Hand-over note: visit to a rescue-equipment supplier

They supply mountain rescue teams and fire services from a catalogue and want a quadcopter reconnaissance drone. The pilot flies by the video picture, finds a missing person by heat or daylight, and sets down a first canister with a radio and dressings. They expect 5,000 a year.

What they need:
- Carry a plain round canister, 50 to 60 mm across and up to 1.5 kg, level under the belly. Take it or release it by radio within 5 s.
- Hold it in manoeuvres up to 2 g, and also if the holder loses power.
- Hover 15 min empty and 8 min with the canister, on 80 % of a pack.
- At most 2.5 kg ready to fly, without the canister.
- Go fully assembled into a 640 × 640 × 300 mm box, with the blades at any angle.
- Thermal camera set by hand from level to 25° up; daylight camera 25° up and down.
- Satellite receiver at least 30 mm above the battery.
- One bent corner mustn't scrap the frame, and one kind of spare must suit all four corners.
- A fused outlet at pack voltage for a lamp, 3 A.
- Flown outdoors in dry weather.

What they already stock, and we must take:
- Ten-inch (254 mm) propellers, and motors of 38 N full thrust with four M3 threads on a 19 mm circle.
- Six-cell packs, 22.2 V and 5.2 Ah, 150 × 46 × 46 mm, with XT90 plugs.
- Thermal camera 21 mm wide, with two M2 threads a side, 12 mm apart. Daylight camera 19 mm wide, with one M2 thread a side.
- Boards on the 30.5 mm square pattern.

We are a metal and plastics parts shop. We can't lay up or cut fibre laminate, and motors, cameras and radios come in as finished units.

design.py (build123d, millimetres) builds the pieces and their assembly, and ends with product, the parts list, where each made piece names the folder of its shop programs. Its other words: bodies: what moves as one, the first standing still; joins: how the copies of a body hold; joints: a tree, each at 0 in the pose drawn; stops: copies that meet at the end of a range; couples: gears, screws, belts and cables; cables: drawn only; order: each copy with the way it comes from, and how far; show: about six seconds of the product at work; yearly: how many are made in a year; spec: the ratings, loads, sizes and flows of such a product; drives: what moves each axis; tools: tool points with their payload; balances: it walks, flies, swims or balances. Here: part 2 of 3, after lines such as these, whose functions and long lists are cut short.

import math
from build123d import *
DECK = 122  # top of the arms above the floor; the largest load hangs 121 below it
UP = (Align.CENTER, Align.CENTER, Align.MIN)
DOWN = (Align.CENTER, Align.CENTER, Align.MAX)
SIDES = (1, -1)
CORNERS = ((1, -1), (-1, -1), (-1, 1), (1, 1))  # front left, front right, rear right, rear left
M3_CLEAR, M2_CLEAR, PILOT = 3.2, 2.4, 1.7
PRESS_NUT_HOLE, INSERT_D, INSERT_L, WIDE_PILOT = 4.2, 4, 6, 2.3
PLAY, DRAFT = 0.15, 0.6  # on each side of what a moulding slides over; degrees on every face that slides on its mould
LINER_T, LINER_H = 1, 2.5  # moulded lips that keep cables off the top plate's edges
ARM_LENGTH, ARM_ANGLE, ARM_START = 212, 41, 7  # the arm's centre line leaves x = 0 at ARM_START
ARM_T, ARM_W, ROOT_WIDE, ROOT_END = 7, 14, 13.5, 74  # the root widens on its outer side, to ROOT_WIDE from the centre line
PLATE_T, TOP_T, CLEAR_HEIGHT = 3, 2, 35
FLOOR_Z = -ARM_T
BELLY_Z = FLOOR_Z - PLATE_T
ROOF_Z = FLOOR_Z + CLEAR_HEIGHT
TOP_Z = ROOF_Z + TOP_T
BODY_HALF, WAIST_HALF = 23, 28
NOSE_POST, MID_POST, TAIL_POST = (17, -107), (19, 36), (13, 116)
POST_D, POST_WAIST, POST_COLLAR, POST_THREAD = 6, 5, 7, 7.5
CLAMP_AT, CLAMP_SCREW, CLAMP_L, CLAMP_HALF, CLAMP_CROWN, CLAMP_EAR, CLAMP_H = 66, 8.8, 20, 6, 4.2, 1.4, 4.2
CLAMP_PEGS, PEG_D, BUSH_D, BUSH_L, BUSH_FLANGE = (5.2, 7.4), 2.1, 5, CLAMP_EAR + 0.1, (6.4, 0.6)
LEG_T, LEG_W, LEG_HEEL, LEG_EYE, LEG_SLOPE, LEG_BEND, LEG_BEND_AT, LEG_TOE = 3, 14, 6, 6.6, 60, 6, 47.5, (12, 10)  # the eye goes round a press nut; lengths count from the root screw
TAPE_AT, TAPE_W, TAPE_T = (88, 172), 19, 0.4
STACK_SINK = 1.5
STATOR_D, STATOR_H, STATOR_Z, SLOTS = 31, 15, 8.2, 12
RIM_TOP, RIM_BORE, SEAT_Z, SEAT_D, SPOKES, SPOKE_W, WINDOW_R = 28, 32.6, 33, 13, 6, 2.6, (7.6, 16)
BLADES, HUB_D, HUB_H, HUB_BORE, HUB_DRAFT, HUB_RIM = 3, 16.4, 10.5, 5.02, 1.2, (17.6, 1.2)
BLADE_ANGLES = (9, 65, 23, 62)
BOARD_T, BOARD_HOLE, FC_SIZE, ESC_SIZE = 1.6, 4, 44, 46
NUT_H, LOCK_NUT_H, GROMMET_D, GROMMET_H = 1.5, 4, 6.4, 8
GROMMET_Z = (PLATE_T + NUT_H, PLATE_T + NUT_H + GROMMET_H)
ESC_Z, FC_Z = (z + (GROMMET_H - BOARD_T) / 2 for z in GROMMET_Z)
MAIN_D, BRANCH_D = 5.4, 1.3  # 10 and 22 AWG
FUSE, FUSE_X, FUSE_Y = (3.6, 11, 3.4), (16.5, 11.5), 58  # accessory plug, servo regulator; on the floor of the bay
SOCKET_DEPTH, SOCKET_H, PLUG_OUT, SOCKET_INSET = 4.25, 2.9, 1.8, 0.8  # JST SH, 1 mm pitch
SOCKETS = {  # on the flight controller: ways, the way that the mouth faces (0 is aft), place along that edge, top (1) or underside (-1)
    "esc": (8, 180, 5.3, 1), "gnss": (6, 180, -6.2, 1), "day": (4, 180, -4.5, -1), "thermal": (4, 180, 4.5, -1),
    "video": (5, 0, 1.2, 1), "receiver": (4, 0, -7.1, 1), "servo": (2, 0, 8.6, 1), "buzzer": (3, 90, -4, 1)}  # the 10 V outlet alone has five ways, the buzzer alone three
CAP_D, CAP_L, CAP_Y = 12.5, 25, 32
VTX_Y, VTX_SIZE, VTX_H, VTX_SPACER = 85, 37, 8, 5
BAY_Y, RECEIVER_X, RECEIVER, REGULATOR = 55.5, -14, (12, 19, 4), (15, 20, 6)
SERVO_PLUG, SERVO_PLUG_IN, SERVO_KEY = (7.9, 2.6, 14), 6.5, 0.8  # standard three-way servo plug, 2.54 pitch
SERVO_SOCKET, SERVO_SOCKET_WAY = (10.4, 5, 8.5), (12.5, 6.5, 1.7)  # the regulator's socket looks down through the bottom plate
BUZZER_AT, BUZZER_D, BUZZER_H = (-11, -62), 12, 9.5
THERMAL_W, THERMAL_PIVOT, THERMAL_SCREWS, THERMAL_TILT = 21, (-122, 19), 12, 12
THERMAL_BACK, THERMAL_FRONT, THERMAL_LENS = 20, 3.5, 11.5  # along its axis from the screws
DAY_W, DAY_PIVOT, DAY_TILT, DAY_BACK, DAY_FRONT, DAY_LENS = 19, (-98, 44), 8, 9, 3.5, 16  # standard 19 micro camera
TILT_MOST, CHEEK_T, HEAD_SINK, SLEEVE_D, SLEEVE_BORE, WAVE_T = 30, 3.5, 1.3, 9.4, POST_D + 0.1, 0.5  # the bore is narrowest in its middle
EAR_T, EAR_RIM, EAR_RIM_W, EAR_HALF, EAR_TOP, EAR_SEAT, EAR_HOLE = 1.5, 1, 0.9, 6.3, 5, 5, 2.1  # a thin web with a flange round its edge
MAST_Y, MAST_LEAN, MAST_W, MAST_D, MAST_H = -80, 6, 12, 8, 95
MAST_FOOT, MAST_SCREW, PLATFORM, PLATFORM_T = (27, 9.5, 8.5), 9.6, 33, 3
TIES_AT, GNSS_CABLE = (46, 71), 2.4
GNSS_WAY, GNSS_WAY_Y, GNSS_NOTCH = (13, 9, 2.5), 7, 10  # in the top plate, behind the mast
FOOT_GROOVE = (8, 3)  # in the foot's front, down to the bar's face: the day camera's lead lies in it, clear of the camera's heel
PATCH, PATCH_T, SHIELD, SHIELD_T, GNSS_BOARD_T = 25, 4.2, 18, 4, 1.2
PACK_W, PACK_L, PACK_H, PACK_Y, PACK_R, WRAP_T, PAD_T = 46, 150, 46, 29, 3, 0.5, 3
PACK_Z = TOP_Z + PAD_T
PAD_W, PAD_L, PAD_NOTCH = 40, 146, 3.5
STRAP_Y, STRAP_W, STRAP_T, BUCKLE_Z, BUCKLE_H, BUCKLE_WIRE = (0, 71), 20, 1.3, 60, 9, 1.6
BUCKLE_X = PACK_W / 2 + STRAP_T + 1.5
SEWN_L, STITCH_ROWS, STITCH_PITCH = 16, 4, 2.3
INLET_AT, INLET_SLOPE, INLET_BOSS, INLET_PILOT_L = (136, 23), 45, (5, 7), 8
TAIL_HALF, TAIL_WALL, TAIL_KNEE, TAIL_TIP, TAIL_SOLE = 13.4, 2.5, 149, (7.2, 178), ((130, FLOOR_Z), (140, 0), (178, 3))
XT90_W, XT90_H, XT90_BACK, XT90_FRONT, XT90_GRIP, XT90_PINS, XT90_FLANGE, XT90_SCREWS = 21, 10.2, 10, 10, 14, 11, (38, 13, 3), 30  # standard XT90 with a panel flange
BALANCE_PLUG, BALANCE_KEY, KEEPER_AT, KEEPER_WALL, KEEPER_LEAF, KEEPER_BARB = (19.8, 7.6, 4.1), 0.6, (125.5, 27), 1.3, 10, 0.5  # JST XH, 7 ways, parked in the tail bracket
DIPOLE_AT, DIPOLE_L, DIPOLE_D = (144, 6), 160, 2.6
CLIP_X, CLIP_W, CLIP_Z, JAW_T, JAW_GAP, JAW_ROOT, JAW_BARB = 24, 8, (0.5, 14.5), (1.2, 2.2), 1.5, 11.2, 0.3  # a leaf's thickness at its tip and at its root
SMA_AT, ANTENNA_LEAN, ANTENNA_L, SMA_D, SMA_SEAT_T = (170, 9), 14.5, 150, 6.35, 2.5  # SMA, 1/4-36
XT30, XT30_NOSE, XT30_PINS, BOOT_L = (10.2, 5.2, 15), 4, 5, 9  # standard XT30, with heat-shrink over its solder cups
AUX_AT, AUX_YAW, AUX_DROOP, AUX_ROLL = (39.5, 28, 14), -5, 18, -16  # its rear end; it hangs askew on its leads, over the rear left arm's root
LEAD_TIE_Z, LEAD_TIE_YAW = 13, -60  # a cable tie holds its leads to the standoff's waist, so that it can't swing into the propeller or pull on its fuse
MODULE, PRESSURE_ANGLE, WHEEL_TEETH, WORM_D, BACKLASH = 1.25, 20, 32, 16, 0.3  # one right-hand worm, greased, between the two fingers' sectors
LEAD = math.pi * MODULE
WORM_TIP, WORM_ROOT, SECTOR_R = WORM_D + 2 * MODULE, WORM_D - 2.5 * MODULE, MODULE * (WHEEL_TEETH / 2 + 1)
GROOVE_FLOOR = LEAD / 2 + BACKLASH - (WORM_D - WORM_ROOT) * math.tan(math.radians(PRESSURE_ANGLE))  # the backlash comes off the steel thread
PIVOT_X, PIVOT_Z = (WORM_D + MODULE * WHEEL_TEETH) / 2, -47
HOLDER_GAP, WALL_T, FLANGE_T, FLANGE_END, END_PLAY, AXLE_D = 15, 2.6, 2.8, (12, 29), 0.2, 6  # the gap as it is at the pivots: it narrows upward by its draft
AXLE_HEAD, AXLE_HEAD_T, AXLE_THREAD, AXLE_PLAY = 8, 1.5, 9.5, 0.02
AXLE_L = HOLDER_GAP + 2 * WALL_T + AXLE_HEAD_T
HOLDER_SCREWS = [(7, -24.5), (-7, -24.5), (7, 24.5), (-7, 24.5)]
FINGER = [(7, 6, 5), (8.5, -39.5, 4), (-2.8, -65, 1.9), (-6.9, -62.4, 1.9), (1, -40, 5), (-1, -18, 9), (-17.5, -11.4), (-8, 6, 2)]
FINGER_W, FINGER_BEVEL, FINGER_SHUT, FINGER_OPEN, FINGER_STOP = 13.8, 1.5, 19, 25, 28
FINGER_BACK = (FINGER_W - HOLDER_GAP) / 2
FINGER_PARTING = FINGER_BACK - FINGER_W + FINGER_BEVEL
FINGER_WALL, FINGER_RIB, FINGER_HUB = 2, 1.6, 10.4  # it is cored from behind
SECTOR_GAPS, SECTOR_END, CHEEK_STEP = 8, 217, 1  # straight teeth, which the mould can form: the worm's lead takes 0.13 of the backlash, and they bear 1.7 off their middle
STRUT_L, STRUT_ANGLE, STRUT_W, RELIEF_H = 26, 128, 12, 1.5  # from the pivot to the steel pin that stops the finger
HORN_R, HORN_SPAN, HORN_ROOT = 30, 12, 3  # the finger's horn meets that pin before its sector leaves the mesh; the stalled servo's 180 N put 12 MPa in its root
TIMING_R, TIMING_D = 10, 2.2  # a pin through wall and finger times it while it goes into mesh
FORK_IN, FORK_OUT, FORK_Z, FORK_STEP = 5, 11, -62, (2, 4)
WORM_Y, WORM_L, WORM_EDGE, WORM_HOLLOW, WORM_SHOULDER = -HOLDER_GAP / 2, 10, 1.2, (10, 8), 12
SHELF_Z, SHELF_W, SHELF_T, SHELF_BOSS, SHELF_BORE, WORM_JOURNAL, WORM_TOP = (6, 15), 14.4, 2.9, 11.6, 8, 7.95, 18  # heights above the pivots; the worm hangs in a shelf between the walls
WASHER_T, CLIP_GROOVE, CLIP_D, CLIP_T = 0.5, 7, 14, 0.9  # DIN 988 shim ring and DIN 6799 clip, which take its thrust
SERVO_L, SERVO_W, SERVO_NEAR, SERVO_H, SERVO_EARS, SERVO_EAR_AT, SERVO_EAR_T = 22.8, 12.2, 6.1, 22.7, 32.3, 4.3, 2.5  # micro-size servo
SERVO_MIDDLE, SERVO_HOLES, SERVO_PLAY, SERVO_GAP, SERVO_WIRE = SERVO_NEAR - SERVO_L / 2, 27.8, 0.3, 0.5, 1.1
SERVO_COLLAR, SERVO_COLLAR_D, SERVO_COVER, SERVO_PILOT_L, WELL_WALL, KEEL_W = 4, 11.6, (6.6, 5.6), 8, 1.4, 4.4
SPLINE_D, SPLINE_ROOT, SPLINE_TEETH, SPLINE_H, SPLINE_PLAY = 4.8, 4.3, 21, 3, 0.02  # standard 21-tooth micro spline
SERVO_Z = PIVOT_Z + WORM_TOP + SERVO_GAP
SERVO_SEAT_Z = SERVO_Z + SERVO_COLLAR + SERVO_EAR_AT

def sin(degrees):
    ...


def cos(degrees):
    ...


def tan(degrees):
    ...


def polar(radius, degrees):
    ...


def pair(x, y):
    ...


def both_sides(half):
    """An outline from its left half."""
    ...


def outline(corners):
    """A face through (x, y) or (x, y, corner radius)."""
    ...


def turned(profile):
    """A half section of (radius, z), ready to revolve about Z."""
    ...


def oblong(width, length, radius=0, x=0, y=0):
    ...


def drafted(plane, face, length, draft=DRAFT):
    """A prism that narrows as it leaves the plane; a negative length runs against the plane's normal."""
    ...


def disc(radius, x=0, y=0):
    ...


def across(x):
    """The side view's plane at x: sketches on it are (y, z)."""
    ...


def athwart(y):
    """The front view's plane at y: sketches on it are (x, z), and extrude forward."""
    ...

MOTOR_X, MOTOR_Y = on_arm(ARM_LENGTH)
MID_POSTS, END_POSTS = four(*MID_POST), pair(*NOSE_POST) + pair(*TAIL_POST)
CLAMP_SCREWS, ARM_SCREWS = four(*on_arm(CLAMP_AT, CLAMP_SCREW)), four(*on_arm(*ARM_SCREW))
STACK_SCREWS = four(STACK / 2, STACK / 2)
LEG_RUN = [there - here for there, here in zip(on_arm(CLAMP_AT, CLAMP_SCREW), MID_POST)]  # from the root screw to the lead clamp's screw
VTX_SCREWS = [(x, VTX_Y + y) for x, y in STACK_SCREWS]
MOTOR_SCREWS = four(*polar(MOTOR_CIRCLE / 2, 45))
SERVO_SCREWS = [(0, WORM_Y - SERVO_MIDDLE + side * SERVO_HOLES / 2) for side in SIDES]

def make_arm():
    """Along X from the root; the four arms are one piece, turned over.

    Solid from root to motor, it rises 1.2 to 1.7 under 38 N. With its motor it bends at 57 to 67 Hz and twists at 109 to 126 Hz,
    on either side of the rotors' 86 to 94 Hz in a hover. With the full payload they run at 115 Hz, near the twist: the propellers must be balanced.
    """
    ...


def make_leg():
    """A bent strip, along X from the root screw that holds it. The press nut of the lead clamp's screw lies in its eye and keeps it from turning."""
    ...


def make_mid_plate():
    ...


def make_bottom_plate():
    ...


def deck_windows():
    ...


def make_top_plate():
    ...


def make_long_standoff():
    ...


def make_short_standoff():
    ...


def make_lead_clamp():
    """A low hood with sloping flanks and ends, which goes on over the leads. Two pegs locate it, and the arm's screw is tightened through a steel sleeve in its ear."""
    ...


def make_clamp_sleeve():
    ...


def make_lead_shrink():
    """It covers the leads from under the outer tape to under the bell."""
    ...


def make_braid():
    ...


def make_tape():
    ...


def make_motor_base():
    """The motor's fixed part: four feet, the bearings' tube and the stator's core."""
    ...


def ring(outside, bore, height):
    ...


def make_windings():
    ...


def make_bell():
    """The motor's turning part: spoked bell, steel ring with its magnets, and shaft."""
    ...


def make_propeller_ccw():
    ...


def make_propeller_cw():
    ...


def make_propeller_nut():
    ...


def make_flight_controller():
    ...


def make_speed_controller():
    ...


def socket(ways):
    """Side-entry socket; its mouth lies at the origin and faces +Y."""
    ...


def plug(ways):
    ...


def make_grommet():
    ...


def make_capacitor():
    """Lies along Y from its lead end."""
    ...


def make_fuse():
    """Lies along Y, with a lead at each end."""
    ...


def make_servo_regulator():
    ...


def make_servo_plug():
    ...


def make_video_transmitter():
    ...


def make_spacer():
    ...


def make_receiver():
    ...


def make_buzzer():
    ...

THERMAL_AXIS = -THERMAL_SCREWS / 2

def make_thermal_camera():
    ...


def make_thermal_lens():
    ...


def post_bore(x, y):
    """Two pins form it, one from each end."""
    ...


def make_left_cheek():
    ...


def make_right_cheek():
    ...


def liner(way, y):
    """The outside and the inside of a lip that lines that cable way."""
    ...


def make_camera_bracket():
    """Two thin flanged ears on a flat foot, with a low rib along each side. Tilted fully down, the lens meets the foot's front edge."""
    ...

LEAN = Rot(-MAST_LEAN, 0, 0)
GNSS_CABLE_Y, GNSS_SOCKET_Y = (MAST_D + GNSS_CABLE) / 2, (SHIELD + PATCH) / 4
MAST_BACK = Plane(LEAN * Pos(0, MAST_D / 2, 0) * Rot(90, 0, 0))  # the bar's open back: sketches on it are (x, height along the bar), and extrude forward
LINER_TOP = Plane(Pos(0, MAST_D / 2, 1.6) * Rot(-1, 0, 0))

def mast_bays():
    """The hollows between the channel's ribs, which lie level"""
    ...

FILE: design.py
def make_mast():
    half, back, under, edge, (foot_w, foot_d, foot_h) = MAST_W / 2, MAST_D / 2, MAST_H - PLATFORM_T, PLATFORM / 2, MAST_FOOT
    outside, inside = liner(GNSS_WAY, GNSS_WAY_Y)
    notch = [(GNSS_NOTCH / 2 + 0.3, edge), (GNSS_NOTCH / 2, GNSS_SOCKET_Y - 1.8, 1)]  # the plug passes here
    with BuildPart() as mast:
        with BuildSketch(Plane(LEAN).offset(2)):
            add(outline(both_sides([(half - MAST_D * tan(DRAFT), -back, 2), (half, back)])))
        extrude(amount=MAST_H - 3)
        add(drafted(MAST_BACK, outline(both_sides([(half - 1, under - 4), (half + 1.2, under + 1)])), MAST_D - 2))  # the bar flares into the platform
        with BuildPart():
            with BuildSketch(Plane(LEAN).offset(MAST_H)):
                add(outline(both_sides([(edge - 0.25, -edge, 2.5), (edge, back), (edge - 0.15, edge, 2.5), *notch])))
            extrude(amount=-PLATFORM_T)
            with BuildSketch(Plane(LEAN * Rot(0, 0, 90) * Rot(90, 0, 0))):  # it thins toward both edges, for draft
                add(outline([(back - PLATFORM, under + PLATFORM * tan(3)), (back, under), (back + PLATFORM, under + PLATFORM * tan(MAST_LEAN + DRAFT)), (back, MAST_H + PLATFORM)]))
            extrude(amount=PLATFORM, both=True, mode=Mode.INTERSECT)
        with BuildPart():
            with BuildSketch():
                add(outline(both_sides([(foot_w / 2 - 0.15, back - foot_d, 2), (foot_w / 2, back + 2)])))
            extrude(amount=foot_h + 1)
            add(drafted(athwart(back + 2), oblong(2 * foot_w, 2 * foot_h), 2 * foot_d), mode=Mode.INTERSECT)
            split(bisect_by=MAST_BACK)
        add(mast_bays(), mode=Mode.SUBTRACT)
        add(drafted(MAST_BACK.offset(MAST_D + FOOT_GROOVE[1]), oblong(FOOT_GROOVE[0], 3 * foot_h), -FOOT_GROOVE[1], 5), mode=Mode.SUBTRACT)
        with BuildPart():
            add(drafted(Plane.XY.offset(2), outside, -2 - LINER_H))
            add(drafted(Plane.XY.offset(-LINER_H), inside, 3 + LINER_H), mode=Mode.SUBTRACT)
            split(bisect_by=LINER_TOP, keep=Keep.BOTTOM)
        for x, _ in pair(MAST_SCREW, 0):  # heat-set inserts
            add(drafted(Plane.XY, disc(INSERT_D / 2 + 0.02, x), INSERT_L), mode=Mode.SUBTRACT)
            add(drafted(Plane.XY.offset(INSERT_L), disc(M3_CLEAR / 2, x), 1), mode=Mode.SUBTRACT)
    return mast.part


def cable_tie(loop, head):
    with BuildPart() as tie:
        with BuildSketch():
            offset(outline(both_sides(loop)), 0.8)
            add(outline(both_sides(loop)), mode=Mode.SUBTRACT)
        extrude(amount=1.3, both=True)
        with Locations(head):
            Box(3.4, 4, 4.6)
    return tie.part


def make_cable_tie():
    return cable_tie([(MAST_W / 2, -MAST_D / 2, 2), (MAST_W / 2, MAST_D / 2 + 0.8, 1), (0, MAST_D / 2 + GNSS_CABLE + 0.3, 2)], (MAST_W / 2 + 1.9, MAST_D / 2 - 1))


def make_gnss_board():
    with BuildPart() as board:
        Box(SHIELD, SHIELD, SHIELD_T, align=UP)
        with BuildSketch(Plane.XY.offset(SHIELD_T)):
            RectangleRounded(PATCH, PATCH, 2.5)
        extrude(amount=GNSS_BOARD_T)
        with Locations((0, GNSS_SOCKET_Y, SHIELD_T)):
            Box(8, 3.4, SOCKET_H, align=DOWN)
    return board.part


def make_gnss_patch():
    with BuildPart() as patch:
        with BuildSketch():
            RectangleRounded(PATCH, PATCH, 2.5)
        extrude(amount=PATCH_T)
        fillet(patch.edges().group_by(Axis.Z)[-1], 1)
        with Locations((0, 1.8, PATCH_T - 0.6)):
            Sphere(1.2)  # feed pin
    return patch.part


# ---------------------------------------------------------------- battery
def pack_body(inset):
    with BuildPart() as block:
        Box(PACK_W - 2 * inset, PACK_L - 2 * inset, PACK_H - 2 * inset)
        fillet(block.edges(), PACK_R - inset)
    return block.part


def make_battery_cells():
    with BuildPart() as cells:
        add(pack_body(WRAP_T))
        with GridLocations((PACK_W - 2 * WRAP_T) / 6, 1, 5, 1):
            Box(0.4, PACK_L - 16, PACK_H, mode=Mode.SUBTRACT)  # six pouches between two end caps
    return cells.part


def make_battery_wrap():
    with BuildPart() as wrap:
        add(pack_body(0))
        add(pack_body(WRAP_T), mode=Mode.SUBTRACT)
        with BuildSketch(Plane.XZ):
            RectangleRounded(PACK_W - 12, PACK_H - 11, 11)  # the sleeve's open ends
        extrude(amount=PACK_L, both=True, mode=Mode.SUBTRACT)
        with Locations(*[(side * PACK_W / 2, 0, PACK_H / 2 - 14) for side in SIDES]):
            Box(0.4, PACK_L - 2 * PACK_R, 0.6, mode=Mode.SUBTRACT)  # the sleeve's creases
    return wrap.part


def pad_corners():
    """Its outline, notched clear of the screws' heads"""
    y, half, deep = MID_POST[1], PAD_W / 2, MID_POST[0] - PAD_NOTCH - 0.5
    notches = [corner for v in (-y, y) for corner in ((half, v - PAD_NOTCH, 0.5), (deep, v - PAD_NOTCH, 3), (deep, v + PAD_NOTCH, 3), (half, v + PAD_NOTCH, 0.5))]
    return both_sides([(half, PACK_Y - PAD_L / 2, 3), *notches, (half, PACK_Y + PAD_L / 2, 3)])


def make_battery_pad():
    with BuildPart() as pad:
        with BuildSketch():
            add(outline(pad_corners()))
            add(deck_windows(), mode=Mode.SUBTRACT)
        extrude(amount=PAD_T)
    return pad.part


def make_strap():
    side, top, bar, sewn = PACK_W / 2, PACK_Z + PACK_H, BUCKLE_WIRE / 2 + 0.7, PACK_W / 2 + 2 * STRAP_T
    high, low = BUCKLE_Z + BUCKLE_H / 2, BUCKLE_Z - BUCKLE_H / 2
    with BuildPart() as strap:
        with BuildSketch(Plane.XZ):
            add(outline(both_sides([(side + STRAP_T, ROOF_Z - STRAP_T, STRAP_T), (side + STRAP_T, top + STRAP_T, PACK_R + STRAP_T)])))
            add(outline([(side + 1, low - SEWN_L), (sewn, low - SEWN_L), (sewn, low - 5, 3), (BUCKLE_X + bar, low - 2, 3), (BUCKLE_X + bar, low + bar, 1.5), (side + 1, low + bar)]))  # sewn round the buckle
            with Locations(*[(sewn + 0.2, low - SEWN_L + (k + 1) * STITCH_PITCH) for k in range(STITCH_ROWS)]):
                Circle(0.5, mode=Mode.SUBTRACT)  # rows of stitches
            add(outline([(side + 1, high - bar), (BUCKLE_X + bar, high - bar, 1.5), (BUCKLE_X + bar, top + 2.2 * STRAP_T, 8), (-side + 20, top + 2 * STRAP_T, 20), (-side + 6, top + 1), (side - 3, top + 1), (side + 1, top - 3)]))  # doubled back
            add(outline(both_sides([(side, ROOF_Z), (side, top, PACK_R)])), mode=Mode.SUBTRACT)
            with Locations((BUCKLE_X, high), (BUCKLE_X, low)):
                Circle(BUCKLE_WIRE / 2, mode=Mode.SUBTRACT)
        extrude(amount=STRAP_W / 2, both=True)
    return strap.part


def make_buckle():
    half = STRAP_W / 2 + 2
    with BuildPart() as buckle:
        with BuildSketch(athwart(0)):
            with Locations((0, BUCKLE_H / 2)):
                Circle(BUCKLE_WIRE / 2)
        sweep(path=(Plane.YZ * outline(both_sides([(half, -BUCKLE_H / 2, 1.8), (half, BUCKLE_H / 2, 1.8)]))).outer_wire())
    return buckle.part


def xt_section(width, height):
    """The keyed section of an XT plug: two corners are cut."""
    cut = height / 3
    return outline([(-width / 2, -height / 2), (width / 2 - cut, -height / 2), (width / 2, cut - height / 2), (width / 2, height / 2 - cut), (width / 2 - cut, height / 2), (-width / 2, height / 2)])


def make_power_inlet():
    """The flange bears on z = 0."""
    with BuildPart() as body:
        extrude(Pos(0, 0, -XT90_BACK) * xt_section(XT90_W, XT90_H), XT90_BACK + XT90_FRONT)
        with BuildSketch():
            RectangleRounded(*XT90_FLANGE[:2], 3)
        extrude(amount=XT90_FLANGE[2])
        with Locations(*pair(XT90_SCREWS / 2, 0)):
            Hole(M3_CLEAR / 2)
        extrude(Pos(0, 0, XT90_FRONT) * xt_section(XT90_W - 2, XT90_H - 2), -12, mode=Mode.SUBTRACT)
    return body.part


def make_battery_plug():
    with BuildPart() as body:
        extrude(xt_section(XT90_W, XT90_H), XT90_GRIP)
        extrude(xt_section(XT90_W - 1.96, XT90_H - 1.96), -11.8)  # grips the inlet's shroud
    return body.part


def make_accessory_plug():
    """Along X from its rear end: the ribbed grip, then the keyed nose."""
    width, height, length = XT30
    with BuildPart() as body:
        extrude(Plane.YZ * xt_section(width, height), length - XT30_NOSE)
        extrude(Plane.YZ * xt_section(width - 1.2, height - 1.2), length)
        with Locations(*[Location((length, side * XT30_PINS / 2, 0), (0, 90, 0)) for side in SIDES]):
            Hole(1, 6)
        with Locations(*[((length - XT30_NOSE) / 2, 0, side * height / 2) for side in SIDES]):
            with GridLocations(1.5, 1, 6, 1):
                Box(0.6, width, 0.5, mode=Mode.SUBTRACT)  # grip ribs
    return body.part


def make_plug_shrink():
    """It covers the solder cups, and narrows onto the two leads."""
    with BuildPart() as boot:
        for x, width, height in ((0, XT30[0] - 1.4, XT30[1] - 1), (-BOOT_L / 2, XT30[0] - 2.4, XT30[1] - 1.6), (-BOOT_L, 4.6, 2.6)):
            with BuildSketch(across(x)):
                SlotOverall(width, height)
        loft(ruled=True)
    return boot.part


def make_lead_tie():
    """Round a standoff's waist, with the accessory plug's two leads on its +Y side"""
    r = POST_WAIST / 2
    return cable_tie([(r, -r, r - 0.1), (r, r - 1, r), (BRANCH_D - 0.1, r + BRANCH_D - 0.1, 0.6)], (-r - 2, 0))


def make_balance_plug():
    with BuildPart() as body:
        Box(*BALANCE_PLUG, align=(Align.CENTER, Align.MIN, Align.CENTER))
        with Locations(*[(side * 7.5, 3, BALANCE_PLUG[2] / 2) for side in SIDES]):
            Box(1, 6, BALANCE_KEY, align=UP)  # keys
    return body.part


# ---------------------------------------------------------------- tail
INLET_PLACE = Pos(0, *INLET_AT) * Rot(INLET_SLOPE - 90, 0, 0)
SMA_PLACE = Pos(0, *SMA_AT) * Rot(-ANTENNA_LEAN, 0, 0)
KEEPER_FRONT, KEEPER_BACK = KEEPER_AT[0] - BALANCE_PLUG[2] / 2 - BALANCE_KEY - PLAY, KEEPER_AT[0] + BALANCE_PLUG[2] / 2 + PLAY


def on_inlet(slope, depth=0):
    """A place in the side view, that far down the inlet's seat and that far under it."""
    return INLET_AT[0] + slope * cos(INLET_SLOPE) - depth * sin(INLET_SLOPE), INLET_AT[1] - slope * sin(INLET_SLOPE) - depth * cos(INLET_SLOPE)


def on_sma(y, depth=0):
    return y, SMA_AT[1] - (y - SMA_AT[0]) * tan(ANTENNA_LEAN) - depth / cos(ANTENNA_LEAN)


def tail_crest():
    """The walls' top in the side view: level under the top plate, then the inlet's seat, then the antenna's."""
    slope = (INLET_AT[1] - on_sma(INLET_AT[0])[1]) / (sin(INLET_SLOPE) - cos(INLET_SLOPE) * tan(ANTENNA_LEAN))
    return [on_inlet((INLET_AT[1] - ROOF_Z) / sin(INLET_SLOPE)), on_inlet(slope), on_sma(TAIL_TIP[1] + 1)]


def tail_plan(inset, front):
    return outline(both_sides([(TAIL_HALF - inset, front), (TAIL_HALF - inset, TAIL_KNEE, 8 - inset), (TAIL_TIP[0] - inset, TAIL_TIP[1] - inset, 4 - inset)]))


def clip_section():
    """Two tapered leaves with a jaw each, which spring under a thumb; the rod goes in from below."""
    r, half, low, high, root = DIPOLE_D / 2, CLIP_W / 2, *[z - DIPOLE_AT[1] for z in (*CLIP_Z, JAW_ROOT)]
    tip, heel, jaw = half - JAW_T[0], half - JAW_T[1], r - JAW_BARB
    with BuildSketch() as section:
        add(oblong(CLIP_W, high - low, 1.2, y=(low + high) / 2))
        add(outline(both_sides([(tip, low), (tip, low + 1.5), (jaw, -1.3), (jaw, 0), (jaw, r + 0.3), ((tip + heel) / 2, r + 1.2), (heel, root, 1)])), mode=Mode.SUBTRACT)
        Circle(r - 0.02, mode=Mode.SUBTRACT)
    return Pos(*DIPOLE_AT) * section.face()


def make_tail_bracket():
    """Two walls run aft from the standoffs' sleeves to the antenna's seat. The power inlet lies between them, and is screwed to a boss outside each."""
    (post_x, post_y), (dipole_y, dipole_z), (plug_w, plug_l, _), keeper_z = TAIL_POST, DIPOLE_AT, BALANCE_PLUG, KEEPER_AT[1]
    crest, inside, (boss_w, boss_l), jaw_in = Plane.XY.offset(ROOF_Z), TAIL_HALF - TAIL_WALL, INLET_BOSS, TAIL_HALF + JAW_GAP
    barb, catch, lean = KEEPER_BARB + PLAY, keeper_z + plug_l, plug_l * tan(DRAFT)
    with BuildPart() as bracket:
        add(drafted(crest, tail_plan(0, post_y) - tail_plan(TAIL_WALL, post_y - 1), -CLEAR_HEIGHT))
        with BuildSketch(Plane.YZ):
            add(outline([(post_y, FLOOR_Z), *[(y, z, 4) for y, z in TAIL_SOLE[:2]], (TAIL_SOLE[2][0] + 1, TAIL_SOLE[2][1]), *reversed(tail_crest()), (post_y, ROOF_Z)]))
        extrude(amount=BODY_HALF, both=True, mode=Mode.INTERSECT)
        with BuildPart():  # the antenna's seat
            with BuildSketch(Plane.YZ):
                add(outline([on_sma(SMA_AT[0] - 8), on_sma(SMA_AT[0] - 7.9, SMA_SEAT_T), on_sma(TAIL_TIP[1], SMA_SEAT_T), on_sma(TAIL_TIP[1])]))
            extrude(amount=BODY_HALF, both=True)
            extrude(tail_plan(TAIL_WALL / 2, post_y), ROOF_Z, mode=Mode.INTERSECT)
            with BuildSketch():
                with Locations((0, SMA_AT[0] - SMA_SEAT_T / 2 * sin(ANTENNA_LEAN))):
                    SlotOverall((SMA_D + 2 * PLAY) / cos(ANTENNA_LEAN) + SMA_SEAT_T * sin(ANTENNA_LEAN), SMA_D + 2 * PLAY, rotation=90)
            extrude(amount=ROOF_Z, mode=Mode.SUBTRACT)
        for side in SIDES:
            add(drafted(crest, disc(SLEEVE_D / 2 + 0.2, side * post_x, post_y), -CLEAR_HEIGHT))
            add(post_bore(side * post_x, post_y), mode=Mode.SUBTRACT)
            boss = outline([on_inlet(-boss_w / 2), (*on_inlet(-boss_w / 2, boss_l), 1), (*on_inlet(boss_w / 2, boss_l), 1), on_inlet(boss_w / 2)])
            add(drafted(across(side * (TAIL_HALF - 0.5)), boss, side * ((XT90_SCREWS + boss_w) / 2 - TAIL_HALF + 0.5)))
            add(drafted(across(side * jaw_in), clip_section(), side * (CLIP_X - jaw_in)))
            neck = oblong(JAW_GAP + 1, CLIP_W - 2 * JAW_T[0], 0, side * (TAIL_HALF + JAW_GAP / 2), dipole_y)
            add(drafted(Plane.XY.offset(CLIP_Z[1]), neck, JAW_ROOT - CLIP_Z[1]))  # the clip hangs by its roof, so that its leaves are free of the wall
        with Locations(*[INLET_PLACE * Pos(side * XT90_SCREWS / 2, 0, 0) for side in SIDES]):
            Cylinder(WIDE_PILOT / 2, INLET_PILOT_L, align=DOWN, mode=Mode.SUBTRACT)
        add(drafted(Plane.XY.offset(FLOOR_Z), oblong(2 * TAIL_HALF + 1, DIPOLE_D + 1, y=dipole_y), dipole_z + DIPOLE_D / 2 + 0.3 - FLOOR_Z, 1), mode=Mode.SUBTRACT)  # the walls only guide the rod
        with Locations((0, KEEPER_FRONT - KEEPER_WALL / 2, ROOF_Z)):  # keeper of the balance plug: two bars, two ledges and a catch
            Box(2 * inside + 2, KEEPER_WALL, 5.6)
        with Locations((0, KEEPER_BACK + KEEPER_WALL / 2, ROOF_Z)):
            Box(2 * inside + 2, KEEPER_WALL, 2.8, align=DOWN)
        with BuildSketch(athwart(KEEPER_BACK)):
            for side in SIDES:
                add(outline([(side * x, z) for x, z in ((plug_w / 2 - 2, keeper_z - 1.5), (inside + 1, keeper_z - 1.5), (inside + 1, keeper_z + 2.8), (plug_w / 2 + PLAY, keeper_z + 2.8), (plug_w / 2 + PLAY, keeper_z), (plug_w / 2 - 2, keeper_z))]))
        extrude(amount=KEEPER_BACK - KEEPER_FRONT)
        with BuildPart():
            with BuildSketch(Plane.YZ):
                add(outline([(KEEPER_BACK + y, z) for y, z in ((0, ROOF_Z), (KEEPER_WALL, ROOF_Z), (KEEPER_WALL - 2 * lean, catch + 2.4), (0.3, catch + 2.4), (-barb, catch + barb), (-barb, catch + 0.3), (-lean, catch))]))
            extrude(amount=KEEPER_LEAF / 2, both=True)
            add(drafted(crest, oblong(KEEPER_LEAF, KEEPER_LEAF, y=KEEPER_BACK), 2 * plug_l, 3), mode=Mode.INTERSECT)
    return bracket.part


def make_dipole():
    r, half = DIPOLE_D / 2, DIPOLE_L / 2
    with BuildPart() as antenna:
        revolve(outline(both_sides([(half, 0), (half, r + 0.4, 0.6), (half - 9, r + 0.4), (half - 9.5, r), (CLIP_X + 5, r), (CLIP_X + 0.3, r + 1.4), (CLIP_X + 0.3, r)])), Axis.X)
        Box(19.6, 7, 6)
    return antenna.part


def make_sma_jack():
    with BuildPart() as jack:
        with BuildSketch(Plane.XY.offset(-SMA_SEAT_T)):
            RegularPolygon(4, 6, major_radius=False)
        extrude(amount=-2)
        with Locations((0, 0, -SMA_SEAT_T)):
            Cylinder(SMA_D / 2, 11, align=UP)
            Cylinder(1.8, 5, align=DOWN)
    return jack.part


def make_sma_nut():
    with BuildPart() as nut:
        with BuildSketch():
            RegularPolygon(4, 6, major_radius=False)
        extrude(amount=2)
        Hole(SMA_D / 2)
    return nut.part


def make_video_antenna():
    top = ANTENNA_L
    with BuildPart() as antenna:
        revolve(turned([(0, 8.5), (SMA_D / 2, 8.5), (SMA_D / 2, 3), (4, 3), (4, 12), (2.6, 13), (2.6, 22), (1.8, 24), (1.8, top - 25), (4.2, top - 24.5), (4.5, top - 17.5), (9, top - 15, 1),
                        (8.7, top, 2), (0, top)]), Axis.Z)
        with BuildSketch(Plane.XY.offset(top - 12)):
            with PolarLocations(9.5, 8):
                Circle(1.3)  # flutes of the cap
        extrude(amount=12, mode=Mode.SUBTRACT)
    return antenna.part


# ---------------------------------------------------------------- holder
def spline(more=0):
    return [polar((SPLINE_ROOT if k % 2 else SPLINE_D) / 2 + more, k * 180 / SPLINE_TEETH) for k in range(2 * SPLINE_TEETH)]


def make_worm():
    """It meshes at z = 0. It floats on the servo's spline, so that the shelf bears its thrust and the servo none."""
    tip, root, journal, half, flank = WORM_TIP / 2, WORM_ROOT / 2, WORM_JOURNAL / 2, WORM_L / 2, math.tan(math.radians(PRESSURE_ANGLE))
    shoulder, groove, first = SHELF_Z[0] - END_PLAY, SHELF_Z[1] + WASHER_T, -2.25 * LEAD
    with BuildPart() as turn:
        with BuildSketch(Plane.XZ):
            add(outline([(r, first + side * (GROOVE_FLOOR / 2 + (r - root) * flank)) for r, side in ((root, -1), (tip + 0.3, -1), (tip + 0.3, 1), (root, 1))]))
        sweep(path=Edge.make_helix(LEAD, LEAD, WORM_D / 2, (0, 0, first)), is_frenet=True)
    with BuildPart() as worm:
        revolve(turned([(0, -half), (root - 0.2, -half), (tip, WORM_EDGE - half), (tip, half - WORM_EDGE), (WORM_SHOULDER / 2, half), (WORM_SHOULDER / 2, shoulder), (journal, shoulder),
                        (journal, groove - 0.05), (CLIP_GROOVE / 2, groove - 0.05), (CLIP_GROOVE / 2, groove + CLIP_T), (journal, groove + CLIP_T), (journal, WORM_TOP - 0.3),
                        (journal - 0.3, WORM_TOP), (0, WORM_TOP)]), Axis.Z)
        for k in range(4):
            with Locations((0, 0, k * LEAD)):
                add(turn.part, mode=Mode.SUBTRACT)
        with Locations((0, 0, -half)):
            Cylinder(WORM_HOLLOW[0] / 2, WORM_HOLLOW[1], align=UP, mode=Mode.SUBTRACT)
        Hole(SPLINE_ROOT / 2)
        extrude(Pos(0, 0, WORM_TOP) * outline(spline(SPLINE_PLAY)), -SPLINE_H, mode=Mode.SUBTRACT)
        with Locations((0, 0, WORM_TOP)):
            Cone(SPLINE_D / 2 - 0.8, SPLINE_D / 2 + 0.2, 1, align=DOWN, mode=Mode.SUBTRACT)
    return worm.part


def make_thrust_washer():
    return ring(CLIP_D, SHELF_BORE, WASHER_T)


def make_worm_clip():
    with BuildPart() as clip:
        add(ring(CLIP_D, CLIP_GROOVE, CLIP_T))
        Box(CLIP_D, 6, CLIP_T, align=(Align.MAX, Align.CENTER, Align.MIN), mode=Mode.SUBTRACT)
    return clip.part


def tooth_gap():
    """One involute gap of a sector, on the -X side of its pivot."""
    pitch = MODULE * WHEEL_TEETH / 2
    base, root, rim = pitch * cos(PRESSURE_ANGLE), pitch - 1.25 * MODULE, SECTOR_R + 0.3

    def flank(radius, side):
        nominal, pressure = math.radians(PRESSURE_ANGLE), math.acos(min(base / radius, 1))
        return polar(radius, 180 + side * (90 / WHEEL_TEETH + math.degrees(math.tan(pressure) - pressure - math.tan(nominal) + nominal)))

    with BuildSketch() as gap:
        with BuildLine():
            for side in SIDES:
                ThreePointArc(flank(base, side), flank(pitch, side), flank(rim, side))
            Line(flank(rim, 1), flank(rim, -1))
            Polyline(flank(base, 1), flank(root, 1), flank(root, -1), flank(base, -1))
        make_face()
    return gap.face()


def finger_head(radius):
    """The sector's blank, and the horn above it"""
    face = STRUT_ANGLE - FINGER_STOP - math.degrees(math.asin(AXLE_D / 2 / STRUT_L))
    with BuildSketch() as head:
        Circle(radius)
        Polygon((0, 0), *[polar(3 * radius, angle) for angle in (face, (face + SECTOR_END) / 2, SECTOR_END)], align=None, mode=Mode.INTERSECT)
        add(outline([(0, 0), (FINGER[0][0], 0), (*polar(HORN_R, face - HORN_SPAN), 2), (*polar(HORN_R, face), 1.5)]))
        fillet(head.vertices().sort_by_distance((*polar(radius, face), 0))[0], HORN_ROOT)
    return head.sketch


def finger_pockets():
    """What the core leaves hollow between rim, hub and ribs"""
    with BuildSketch() as pockets:
        add(outline(FINGER))
        add(finger_head(SECTOR_R - 2.25 * MODULE))
        offset(amount=-FINGER_WALL)
        Circle(FINGER_HUB / 2, mode=Mode.SUBTRACT)
        with Locations(polar(TIMING_R, STRUT_ANGLE)):
            Circle(TIMING_D / 2 + FINGER_RIB, mode=Mode.SUBTRACT)
        for angle in (STRUT_ANGLE, 180, SECTOR_END + 8):
            Rectangle(SECTOR_R, FINGER_RIB, rotation=angle, align=(Align.MIN, Align.CENTER), mode=Mode.SUBTRACT)
        with Locations((0, FINGER[5][1]), (0, FINGER[4][1])):
            Rectangle(SECTOR_R, FINGER_RIB, mode=Mode.SUBTRACT)
    return [wire.offset_2d(-0.9).offset_2d(0.9) for wire in pockets.wires() if Face(wire).area > 10]

def finger_bore():
    """Two pins form it, one from each face; in the middle it is 0.1 over the axle's size."""
    return [drafted(athwart(y), disc(AXLE_D / 2 + 0.05 + HOLDER_GAP / 2 * tan(DRAFT)), way * HOLDER_GAP / 2) for y, way in ((-HOLDER_GAP, -1), (0, 1))]


def finger(side):
    """About its pivot. The two sectors lie on opposite sides of one thread, so their teeth lie half a pitch apart."""
    parting, back = athwart(FINGER_PARTING), athwart(FINGER_BACK)
    with BuildSketch() as section:
        add(outline(FINGER))
        add(finger_head(SECTOR_R))
        with Locations(*[Rot(0, 0, (k - SECTOR_GAPS / 2 - side / 4) * 360 / WHEEL_TEETH) for k in range(SECTOR_GAPS)]):
            add(tooth_gap(), mode=Mode.SUBTRACT)
    with BuildPart() as claw:
        add(drafted(parting, section.face(), FINGER_PARTING - FINGER_BACK))
        add(drafted(parting, outline(FINGER), FINGER_BEVEL, 45))
        extrude(parting * finger_head(SECTOR_R - CHEEK_STEP), FINGER_BEVEL)  # a smooth cheek covers the teeth
        add([drafted(back, Face(wire), FINGER_W - FINGER_WALL) for wire in finger_pockets()], mode=Mode.SUBTRACT)
        extrude(athwart(-END_PLAY) * disc(FINGER_HUB / 2 - 0.2), HOLDER_GAP - 2 * END_PLAY)  # only the hub runs on the walls
        add(finger_bore(), mode=Mode.SUBTRACT)
        with Locations(Location((0, -END_PLAY, 0), (-90, 0, 0))):
            Cone(AXLE_D / 2, AXLE_D / 2 + 0.6, 0.6, align=DOWN, mode=Mode.SUBTRACT)
        add(drafted(back, disc(TIMING_D / 2 + 0.1, *polar(TIMING_R, STRUT_ANGLE)), FINGER_W - FINGER_WALL), mode=Mode.SUBTRACT)
        if side < 0:
            mirror(about=Plane.YZ, mode=Mode.REPLACE)
    return claw.part


def make_left_finger():
    return finger(1)


def make_right_finger():
    return finger(-1)


def make_holder_axle():
    """Pivot or stop of a finger. It goes through both walls from behind; its hexagon lies in the rear wall and keeps it from turning with its screw."""
    r = (AXLE_D - AXLE_PLAY) / 2
    with BuildPart() as axle:
        with BuildSketch():
            RegularPolygon(AXLE_HEAD / 2, 6, major_radius=False)
        extrude(amount=AXLE_HEAD_T)
        revolve(turned([(0, 0), (r, 0), (r, AXLE_L - 0.4), (r - 0.4, AXLE_L), (0, AXLE_L)]), Axis.Z)
        with Locations((0, 0, AXLE_L)):
            Hole(2, AXLE_THREAD)  # M4
            Hole(1.65, AXLE_THREAD + 2)
    return axle.part


def on_strut(along):
    """A place on the left strut, that far from its pivot, in the frame's x and z."""
    return PIVOT_X + along * cos(STRUT_ANGLE), PIVOT_Z + along * sin(STRUT_ANGLE)


PIVOTS, STOP_PINS = pair(*on_strut(0)), pair(*on_strut(STRUT_L))


def holder_gap():
    """What the core forms from below: the room between the walls, and the worm's way up between the prongs."""
    low, high = FORK_Z - 1, BELLY_Z - FLANGE_T
    with BuildPart() as gap:
        with BuildSketch(Plane.YZ):
            add(outline([(WORM_Y + side * (HOLDER_GAP / 2 + (PIVOT_Z - z) * tan(DRAFT)), z) for side, z in ((1, low), (1, high), (-1, high), (-1, low))]))
        extrude(amount=2 * PIVOT_X, both=True)
        add(drafted(Plane.XY.offset(low), disc(WORM_TIP / 2 + 0.7, 0, WORM_Y), PIVOT_Z + SHELF_Z[0] - low))
    return gap.part


def servo_well():
    """What the cavity forms from above: the shaft down to the worm's shelf, the servo's pocket, its ears' seats and the slot by which its lead leaves aft"""
    y, width, top = WORM_Y - SERVO_MIDDLE, SERVO_W + 2 * SERVO_PLAY + 0.3, Plane.XY.offset(BELLY_Z)
    with BuildPart() as well:
        add(drafted(top, oblong(SHELF_W + 0.3, HOLDER_GAP + 0.2, 0, 0, WORM_Y), PIVOT_Z + SHELF_Z[1] - BELLY_Z))
        add(drafted(top, oblong(width, SERVO_EARS + 1.6, 0, 0, y), SERVO_SEAT_Z - BELLY_Z))
        add(drafted(top, oblong(width, SERVO_L + 2 * SERVO_PLAY + 0.3, 0, 0, y), SERVO_Z + SERVO_COLLAR - SERVO_PLAY - BELLY_Z))
        add(drafted(top, disc(SERVO_COVER[1] / 2 + SERVO_PLAY + 0.2, 0, WORM_Y + SERVO_COVER[0]), SERVO_Z - SERVO_PLAY - BELLY_Z))
        add(drafted(top, oblong(4 * SERVO_WIRE + 0.5, FLANGE_END[1], 0, 0, FLANGE_END[1] / 2 + 1), -FLANGE_T - 0.5))
        with Locations((*SERVO_SCREWS[0], SERVO_SEAT_Z)):
            Cylinder(PILOT / 2, SERVO_PILOT_L, align=DOWN)
    return well.part


def make_holder_housing():
    top, boss, front, (end_x, end_y) = BELLY_Z - FLANGE_T, STRUT_W / 2, -HOLDER_GAP - WALL_T, FLANGE_END
    (step_x, step_z), (pin_x, pin_z), (floor, deck) = FORK_STEP, STOP_PINS[0], (PIVOT_Z + z for z in SHELF_Z)
    prong = [(FORK_OUT, FORK_Z, 1.5), (FORK_IN + step_x, FORK_Z, 1.5), (FORK_IN + step_x, FORK_Z + step_z), (FORK_IN, FORK_Z + step_z, 1)]
    half, face, rear, screw_y = pin_x + boss, athwart(front), athwart(WALL_T), HOLDER_SCREWS[-1][1]
    drops = [Pos(x, z) * outline(both_sides([(0, -8, 2), (8, 0, 5.5), (0, 8, 5.5)])) for x, z in PIVOTS]
    well, well_floor = SERVO_W / 2 + SERVO_PLAY + WELL_WALL, SERVO_Z + SERVO_COLLAR - SERVO_PLAY - WELL_WALL
    with BuildSketch() as wall:  # a fork and two struts
        add(outline(both_sides([(half, top + 1), (half, pin_z - 2), (FORK_OUT, pin_z - 2), *prong, (FORK_IN, PIVOT_Z, 4)])))
        for middle, pivot in zip(pair(*on_strut(STRUT_L / 2)), PIVOTS):
            SlotCenterPoint(middle, pivot, STRUT_W)
        fillet([wall.vertices().sort_by_distance((x, z, 0))[0] for x, z in pair(FORK_OUT, pin_z - 9)], 3.5)
    with BuildPart() as housing:
        with BuildSketch(Plane.YZ):  # the flange's underside has draft both ways
            add(outline([(-end_y, BELLY_Z), (end_y, BELLY_Z), *[(y, top + (abs(y) - screw_y) * tan(DRAFT)) for y in (end_y, 0, -end_y)]]))
        extrude(amount=half + 2, both=True)
        extrude(Plane.XY.offset(BELLY_Z) * outline(both_sides([(end_x, -end_y, 3), (half + 2, 0.4 - HOLDER_GAP), (half + 2, -0.4), (end_x, end_y, 3)])), -2 * FLANGE_T, mode=Mode.INTERSECT)
        with BuildSketch(face):
            add([wall.sketch, *drops])
        extrude(amount=-WALL_T - 1)
        with BuildSketch(rear):  # the rear fork keeps the load level, and has webs behind the fingers
            add(wall.sketch)
            for side in SIDES:
                add(outline([(side * x, z) for x, z in ((FORK_OUT, pin_z), (PIVOT_X, PIVOT_Z), (PIVOT_X, PIVOT_Z - boss), (FORK_OUT, PIVOT_Z - boss))]))
        extrude(amount=WALL_T + 1)
        for plane, way in ((face, 1), (rear, -1)):  # a bridge covers the worm
            add(drafted(plane, oblong(2 * FORK_IN + 2, floor + 2 - PIVOT_Z, 0, 0, (floor + 2 + PIVOT_Z) / 2), way * (RELIEF_H - 0.4), 10))
        for side in SIDES:  # the prongs run up the front as raised bars, a rib lies along each strut, and a drop-shaped boss guards each pivot's screw
            add(drafted(face, outline([(side * x, *rest) for x, *rest in (*prong, (FORK_IN, pin_z + 4), (pin_x - 4.5, pin_z + 4), (pin_x - 4.5, pin_z - 3), (FORK_OUT, pin_z - boss))]), RELIEF_H, 5))
        with BuildSketch(face):
            for middle, end in zip(pair(*on_strut(STRUT_L / 2 - 1)), pair(*on_strut(boss))):
                SlotCenterPoint(middle, end, boss)
        extrude(amount=RELIEF_H - 0.2, taper=40)
        add([drafted(face, drop, RELIEF_H, 5) for drop in drops])
        for x, z in PIVOTS:
            extrude(face * disc(AXLE_HEAD / 2 + PLAY, x, z), RELIEF_H, mode=Mode.SUBTRACT)
        add([drafted(rear, disc(boss - 0.1, x, z), -AXLE_HEAD_T, 5) for x, z in PIVOTS + STOP_PINS])  # round the axles' heads
        add(drafted(rear, outline(both_sides([(well, top + 1), (well, well_floor, 1)])), WALL_T - SERVO_SCREWS[0][1] + PILOT / 2))  # the servo's well, on a keel that takes its screw
        add(drafted(rear, outline(both_sides([(KEEL_W / 2, SERVO_SEAT_Z + 1), (KEEL_W / 2, SERVO_SEAT_Z - SERVO_PILOT_L - WELL_WALL, 1.5)])), WALL_T - SERVO_SCREWS[0][1] - KEEL_W / 2))
        add(holder_gap(), mode=Mode.SUBTRACT)
        with Locations((0, WORM_Y, deck)):  # the worm's shelf
            Box(SHELF_W, HOLDER_GAP, SHELF_T, align=DOWN)
        add(drafted(Plane.XY.offset(deck), disc(SHELF_BOSS / 2, 0, WORM_Y), floor - deck))
        add(servo_well(), mode=Mode.SUBTRACT)
        with Locations((0, WORM_Y, floor)):
            Cylinder(SHELF_BORE / 2, deck - floor, align=UP, mode=Mode.SUBTRACT)
            Cone(SHELF_BORE / 2 + 0.4, SHELF_BORE / 2, 0.4, align=UP, mode=Mode.SUBTRACT)
        with Locations((*SERVO_SCREWS[1], SERVO_SEAT_Z)):
            Cone(M2_CLEAR / 2 - PLAY, M2_CLEAR / 2 - 2 * PLAY, SERVO_EAR_T, align=UP)  # a peg for the servo's front ear
        with BuildSketch(rear):
            with Locations(*PIVOTS, *STOP_PINS):
                RegularPolygon(AXLE_HEAD / 2 + 0.1, 6, major_radius=False, rotation=30)
        extrude(amount=-AXLE_HEAD_T, mode=Mode.SUBTRACT)
        for x, z in pair(*on_strut(TIMING_R)):
            extrude(rear * disc(TIMING_D / 2, x, z), WALL_T + 1, mode=Mode.SUBTRACT)
        with Locations(*[Location((x, WALL_T, z), (-90, 0, 0)) for x, z in PIVOTS + STOP_PINS]):
            Cylinder(AXLE_D / 2 + 0.1, WALL_T - front, align=DOWN, mode=Mode.SUBTRACT)
            Cone(AXLE_D / 2 + 0.1, AXLE_D / 2 + 0.4, 0.3, align=DOWN, mode=Mode.SUBTRACT)
        with Locations(*[(x, y, BELLY_Z) for x, y in HOLDER_SCREWS]):
            Hole(M3_CLEAR / 2 + 0.1, FLANGE_T + 1)
    return housing.part


def make_servo_case():
    """The output is on Z and points up; the top of its collar lies at z = 0."""
    with BuildPart() as case:
        with BuildSketch(Plane.XY.offset(-SERVO_COLLAR)):
            with Locations((SERVO_MIDDLE, 0)):
                RectangleRounded(SERVO_L, SERVO_W, 0.6)
        extrude(amount=-SERVO_H)
        with BuildSketch(Plane.XY.offset(-SERVO_COLLAR - SERVO_EAR_AT)):
            with Locations((SERVO_MIDDLE, 0)):
                RectangleRounded(SERVO_EARS, SERVO_W, 1)
                with Locations(*pair(SERVO_HOLES / 2, 0)):
                    Circle(M2_CLEAR / 2, mode=Mode.SUBTRACT)
        extrude(amount=-SERVO_EAR_T)
        with BuildSketch(*[Plane.XY.offset(-SERVO_COLLAR - depth) for depth in (3, SERVO_H - 6)]):  # seams between lid, middle and floor
            with Locations((SERVO_MIDDLE, 0)):
                Rectangle(SERVO_L + 1, SERVO_W + 1)
                RectangleRounded(SERVO_L - 0.5, SERVO_W - 0.5, 0.4, mode=Mode.SUBTRACT)
        extrude(amount=0.25, mode=Mode.SUBTRACT)
        Cylinder(SERVO_COLLAR_D / 2, SERVO_COLLAR, align=DOWN)
        with Locations((-SERVO_COVER[0], 0)):
            Cylinder(SERVO_COVER[1] / 2, SERVO_COLLAR, align=DOWN)
        Hole(SPLINE_D / 2 + 0.05, 2)
    return case.part


def make_servo_output():
    with BuildPart() as output:
        Cylinder(SPLINE_D / 2, 2, align=DOWN)
        extrude(outline(spline()), SPLINE_H)
    return output.part


# ---------------------------------------------------------------- standard fasteners: the head bears on z = 0
def screw(d, length, head, height, crown, key):
    with BuildPart() as part:
        with BuildSketch(Plane.XZ):
            with BuildLine():
                Polyline((crown / 2, height), (0, height), (0, -length), (0.38 * d, -length), (d / 2, 0.12 * d - length), (d / 2, 0), (head / 2, 0), (head / 2, 0.2 * height))
                RadiusArc((head / 2, 0.2 * height), (crown / 2, height), -0.6 * head)
            make_face()
        revolve(axis=Axis.Z)
        with BuildSketch(Plane.XY.offset(height)):
            if key:
                RegularPolygon(key / 2, 6, major_radius=False)
            else:
                Rectangle(crown, 0.5)
                Rectangle(0.5, crown)
        extrude(amount=-0.6 * height, mode=Mode.SUBTRACT)
    return part.part


def make_button_screw(d, length):
    return screw(d, length, 1.9 * d, 0.55 * d, 0.9 * d, d / 2 + 0.5)


def make_pan_screw(d, length):
    return screw(d, length, max(d + 2, 1.9 * d), 0.8 * d, d + 0.4, 0)


def make_wave_washer():
    return ring(4.5, 2.2, WAVE_T)


def make_nut(height):
    with BuildPart() as nut:
        with BuildSketch():
            RegularPolygon(2.75, 6, major_radius=False)
        extrude(amount=height)
        Hole(1.5)
    return nut.part


def make_press_nut():
    with BuildPart() as nut:
        revolve(turned([(1.5, -0.9), (PRESS_NUT_HOLE / 2, -0.9), (PRESS_NUT_HOLE / 2, 0), (3.15, 0), (3.15, 1.5), (1.5, 1.5)]), Axis.Z)
    return nut.part


def make_insert():
    with BuildPart() as insert:
        Cylinder(INSERT_D / 2, INSERT_L, align=DOWN)
        Hole(1.5)
    return insert.part


# ---------------------------------------------------------------- places
FLIP, FORWARD = Rot(180, 0, 0), Rot(90, 0, 0)


def at(x=0, y=0, z=0):
    return Pos(x, y, DECK + z)


ARM_HEADINGS = [math.degrees(math.atan2(sy * sin(ARM_ANGLE), sx * cos(ARM_ANGLE))) for sx, sy in CORNERS]
ARMS = [at(0, sy * ARM_START) * Rot(0, 0, heading) for (_, sy), heading in zip(CORNERS, ARM_HEADINGS)]
MOTORS = [arm * Pos(ARM_LENGTH, 0, 0) for arm in ARMS]
LEGS = [at(sx * MID_POST[0], sy * MID_POST[1], BELLY_Z) * Rot(0, 0, math.degrees(math.atan2(sy * LEG_RUN[1], sx * LEG_RUN[0]))) for sx, sy in CORNERS]
ROTORS = [at(sx * MOTOR_X, sy * MOTOR_Y) * Rot(0, 0, angle) for (sx, sy), angle in zip(CORNERS, BLADE_ANGLES)]
THERMAL = at(0, *THERMAL_PIVOT) * Rot(-THERMAL_TILT, 0, 0)
DAY = at(0, *DAY_PIVOT) * Rot(-DAY_TILT, 0, 0)
CAMERA_SCREWS = [*[THERMAL * Pos(side * (THERMAL_W / 2 + CHEEK_T - HEAD_SINK), 0, z) * Rot(0, side * 90, 0) for side in SIDES for z in (0, -THERMAL_SCREWS)],
                 *[DAY * Pos(side * (DAY_W / 2 + EAR_T), 0, 0) * Rot(0, side * 90, 0) for side in SIDES]]
MAST = at(0, MAST_Y, TOP_Z) * LEAN
PACK = at(0, PACK_Y, PACK_Z + PACK_H / 2)
WORM, SERVO = at(0, WORM_Y, PIVOT_Z), at(0, WORM_Y, SERVO_Z) * Rot(0, 0, -90) * FLIP
OUTPUT, SERVO_PORT = at(0, WORM_Y, SERVO_Z) * FLIP, at(0, BAY_Y, FLOOR_Z - SERVO_SOCKET[2] + SERVO_PLUG_IN)
CLAMPS = [place * Pos(CLAMP_AT, 0, PLATE_T) * Rot(0, 0, 90 - 90 * sx * sy) for place, (sx, sy) in zip(ARMS, CORNERS)]
AUX, INLET, BALANCE = at(*AUX_AT) * Rot(0, 0, AUX_YAW) * Rot(0, AUX_DROOP, 0) * Rot(AUX_ROLL, 0, 0), at() * INLET_PLACE, at(0, *KEEPER_AT) * FORWARD
LEAD_TIE = at(*MID_POST, LEAD_TIE_Z) * Rot(0, 0, LEAD_TIE_YAW)
PORTS = {name: at(0, 0, FC_Z + BOARD_T * (face > 0)) * Rot(0, 0, way) * Pos(along, FC_SIZE / 2 - SOCKET_INSET, 0) * Rot(0, 90 - 90 * face, 0) for name, (_, way, along, face) in SOCKETS.items()}
PORTS["drive"] = at(0, 0, ESC_Z) * Rot(0, 0, 180) * Pos(SOCKETS["esc"][2], ESC_SIZE / 2 - SOCKET_INSET, 0) * Rot(0, 180, 0)  # underneath, clear of the cameras' sockets
WAYS = {size: [name for name, (ways, *_) in SOCKETS.items() if ways == size] for size in (2, 3, 4, 5, 6, 8)}
WAYS[8].append("drive")

if __name__ == "__main__":
    arm, leg, clamp, braid, shrink, tape = make_arm(), make_leg(), make_lead_clamp(), make_braid(), make_lead_shrink(), make_tape()
    long_post, short_post, nut, lock_nut, press_nut = make_long_standoff(), make_short_standoff(), make_nut(NUT_H), make_nut(LOCK_NUT_H), make_press_nut()
    base, coils, bell, prop_nut = make_motor_base(), make_windings(), make_bell(), make_propeller_nut()
    cw, ccw, grommet, spacer, insert = make_propeller_cw(), make_propeller_ccw(), make_grommet(), make_spacer(), make_insert()
    strap, buckle, tie, axle, wave_washer = make_strap(), make_buckle(), make_cable_tie(), make_holder_axle(), make_wave_washer()
    m3 = {length: make_button_screw(3, length) for length in (6, 8, 10, 12, 16, 18, 20, 25)}
    m4, m2, small_tapping, tapping, sleeve, fuse = make_button_screw(4, 8), make_pan_screw(2, 6), make_pan_screw(2.2, 6.5), make_pan_screw(2.9, 9.5), make_clamp_sleeve(), make_fuse()
    sockets, plugs = ({ways: make(ways) for ways in WAYS} for make in (socket, plug))
    assembly = Compound(children=[
        at(z=BELLY_Z) * make_bottom_plate(),  # Bottom plate-1
        at() * make_mid_plate(),  # Mid plate-1
        at(z=ROOF_Z) * make_top_plate(),  # Top plate-1
        *[place * Pos(0, 0, -ARM_T / 2) * Rot(90 - 90 * sx * sy, 0, 0) * arm for place, (sx, sy) in zip(ARMS, CORNERS)],  # Arm
        *[place * leg for place in LEGS],  # Leg
        *[at(x, y, FLOOR_Z) * long_post for x, y in END_POSTS],  # Long standoff
        *[at(x, y, PLATE_T) * short_post for x, y in MID_POSTS],  # Short standoff
        *[at(x, y, BELLY_Z) * FLIP * m3[8] for x, y in END_POSTS],  # Standoff screw
        *[at(x, y, BELLY_Z - LEG_T) * FLIP * m3[20] for x, y in MID_POSTS],  # Root screw
        *[at(x, y, TOP_Z) * m3[6] for x, y in END_POSTS + MID_POSTS],  # Top screw
        *[place * clamp for place in CLAMPS],  # Lead clamp
        *[at(x, y, PLATE_T) * sleeve for x, y in CLAMP_SCREWS],  # Clamp sleeve
        *[at(x, y, PLATE_T + BUSH_L + BUSH_FLANGE[1]) * m3[18] for x, y in CLAMP_SCREWS],  # Clamp screw
        *[at(x, y, PLATE_T) * m3[16] for x, y in ARM_SCREWS],  # Arm screw
        *[at(x, y, BELLY_Z) * FLIP * press_nut for x, y in CLAMP_SCREWS + ARM_SCREWS],  # Press nut
        *[at(x, y, FLOOR_Z) * press_nut for x, y in HOLDER_SCREWS],  # Press nut
        *[place * braid for place in ARMS],  # Braid
        *[place * shrink for place in ARMS],  # Lead shrink
        *[place * Pos(along, 0, 0) * tape for place in ARMS for along in TAPE_AT],  # Tape
        *[place * base for place in MOTORS],  # Motor base
        *[place * Pos(x, y, -ARM_T) * FLIP * m3[10] for place in MOTORS for x, y in MOTOR_SCREWS],  # Motor screw
        *[place * Pos(0, 0, STATOR_Z) * coils for place in MOTORS],  # Stator windings
        *[place * bell for place in ROTORS],  # Bell
        *[place * Pos(0, 0, SEAT_Z) * cw for place in ROTORS[0::2]],  # Propeller CW
        *[place * Pos(0, 0, SEAT_Z) * ccw for place in ROTORS[1::2]],  # Propeller CCW
        *[place * Pos(0, 0, SEAT_Z + HUB_H) * prop_nut for place in ROTORS],  # Propeller nut
        *[at(x, y, STACK_SINK) * FLIP * m3[25] for x, y in STACK_SCREWS],  # Stack screw
        *[at(x, y, PLATE_T) * nut for x, y in STACK_SCREWS],  # Stack nut
        *[at(x, y, GROMMET_Z[1] + GROMMET_H) * lock_nut for x, y in STACK_SCREWS],  # Lock nut
        *[at(x, y, z) * grommet for z in GROMMET_Z for x, y in STACK_SCREWS],  # Grommet
        at(z=ESC_Z) * make_speed_controller(),  # Speed controller-1
        at(z=FC_Z) * make_flight_controller(),  # Flight controller-1
        *[PORTS[name] * sockets[8] for name in WAYS[8]],  # Socket 8-way
        *[PORTS[name] * plugs[8] for name in WAYS[8]],  # Plug 8-way
        *[PORTS[name] * sockets[6] for name in WAYS[6]],  # Socket 6-way
        *[PORTS[name] * plugs[6] for name in WAYS[6]],  # Plug 6-way
        *[PORTS[name] * sockets[5] for name in WAYS[5]],  # Socket 5-way
        *[PORTS[name] * plugs[5] for name in WAYS[5]],  # Plug 5-way
        *[PORTS[name] * sockets[4] for name in WAYS[4]],  # Socket 4-way
        *[PORTS[name] * plugs[4] for name in WAYS[4]],  # Plug 4-way
        *[PORTS[name] * sockets[3] for name in WAYS[3]],  # Socket 3-way
        *[PORTS[name] * plugs[3] for name in WAYS[3]],  # Plug 3-way
        *[PORTS[name] * sockets[2] for name in WAYS[2]],  # Socket 2-way
        *[PORTS[name] * plugs[2] for name in WAYS[2]],  # Plug 2-way
        at(0, CAP_Y, PLATE_T + CAP_D / 2) * make_capacitor(),  # Capacitor-1
        *[at(x, FUSE_Y, FLOOR_Z) * fuse for x in FUSE_X],  # Accessory fuse
        at(0, BAY_Y, FLOOR_Z) * make_servo_regulator(),  # Servo regulator-1
        SERVO_PORT * make_servo_plug(),  # Servo plug-1
        at(0, VTX_Y, FLOOR_Z + VTX_SPACER) * make_video_transmitter(),  # Video transmitter-1
        *[at(x, y, FLOOR_Z) * spacer for x, y in VTX_SCREWS],  # Spacer
        *[at(x, y, BELLY_Z) * FLIP * m3[12] for x, y in VTX_SCREWS],  # Transmitter screw
        at(RECEIVER_X, BAY_Y, FLOOR_Z) * make_receiver(),  # Receiver-1
        at(*BUZZER_AT, FLOOR_Z) * make_buzzer(),  # Buzzer-1
        at() * make_left_cheek(),  # Left cheek-1
        at() * make_right_cheek(),  # Right cheek-1
        THERMAL * make_thermal_camera(),  # Thermal camera-1
        THERMAL * Pos(0, 3.5 - THERMAL_LENS, THERMAL_AXIS) * make_thermal_lens(),  # Thermal lens-1
        at() * make_camera_bracket(),  # Camera bracket-1
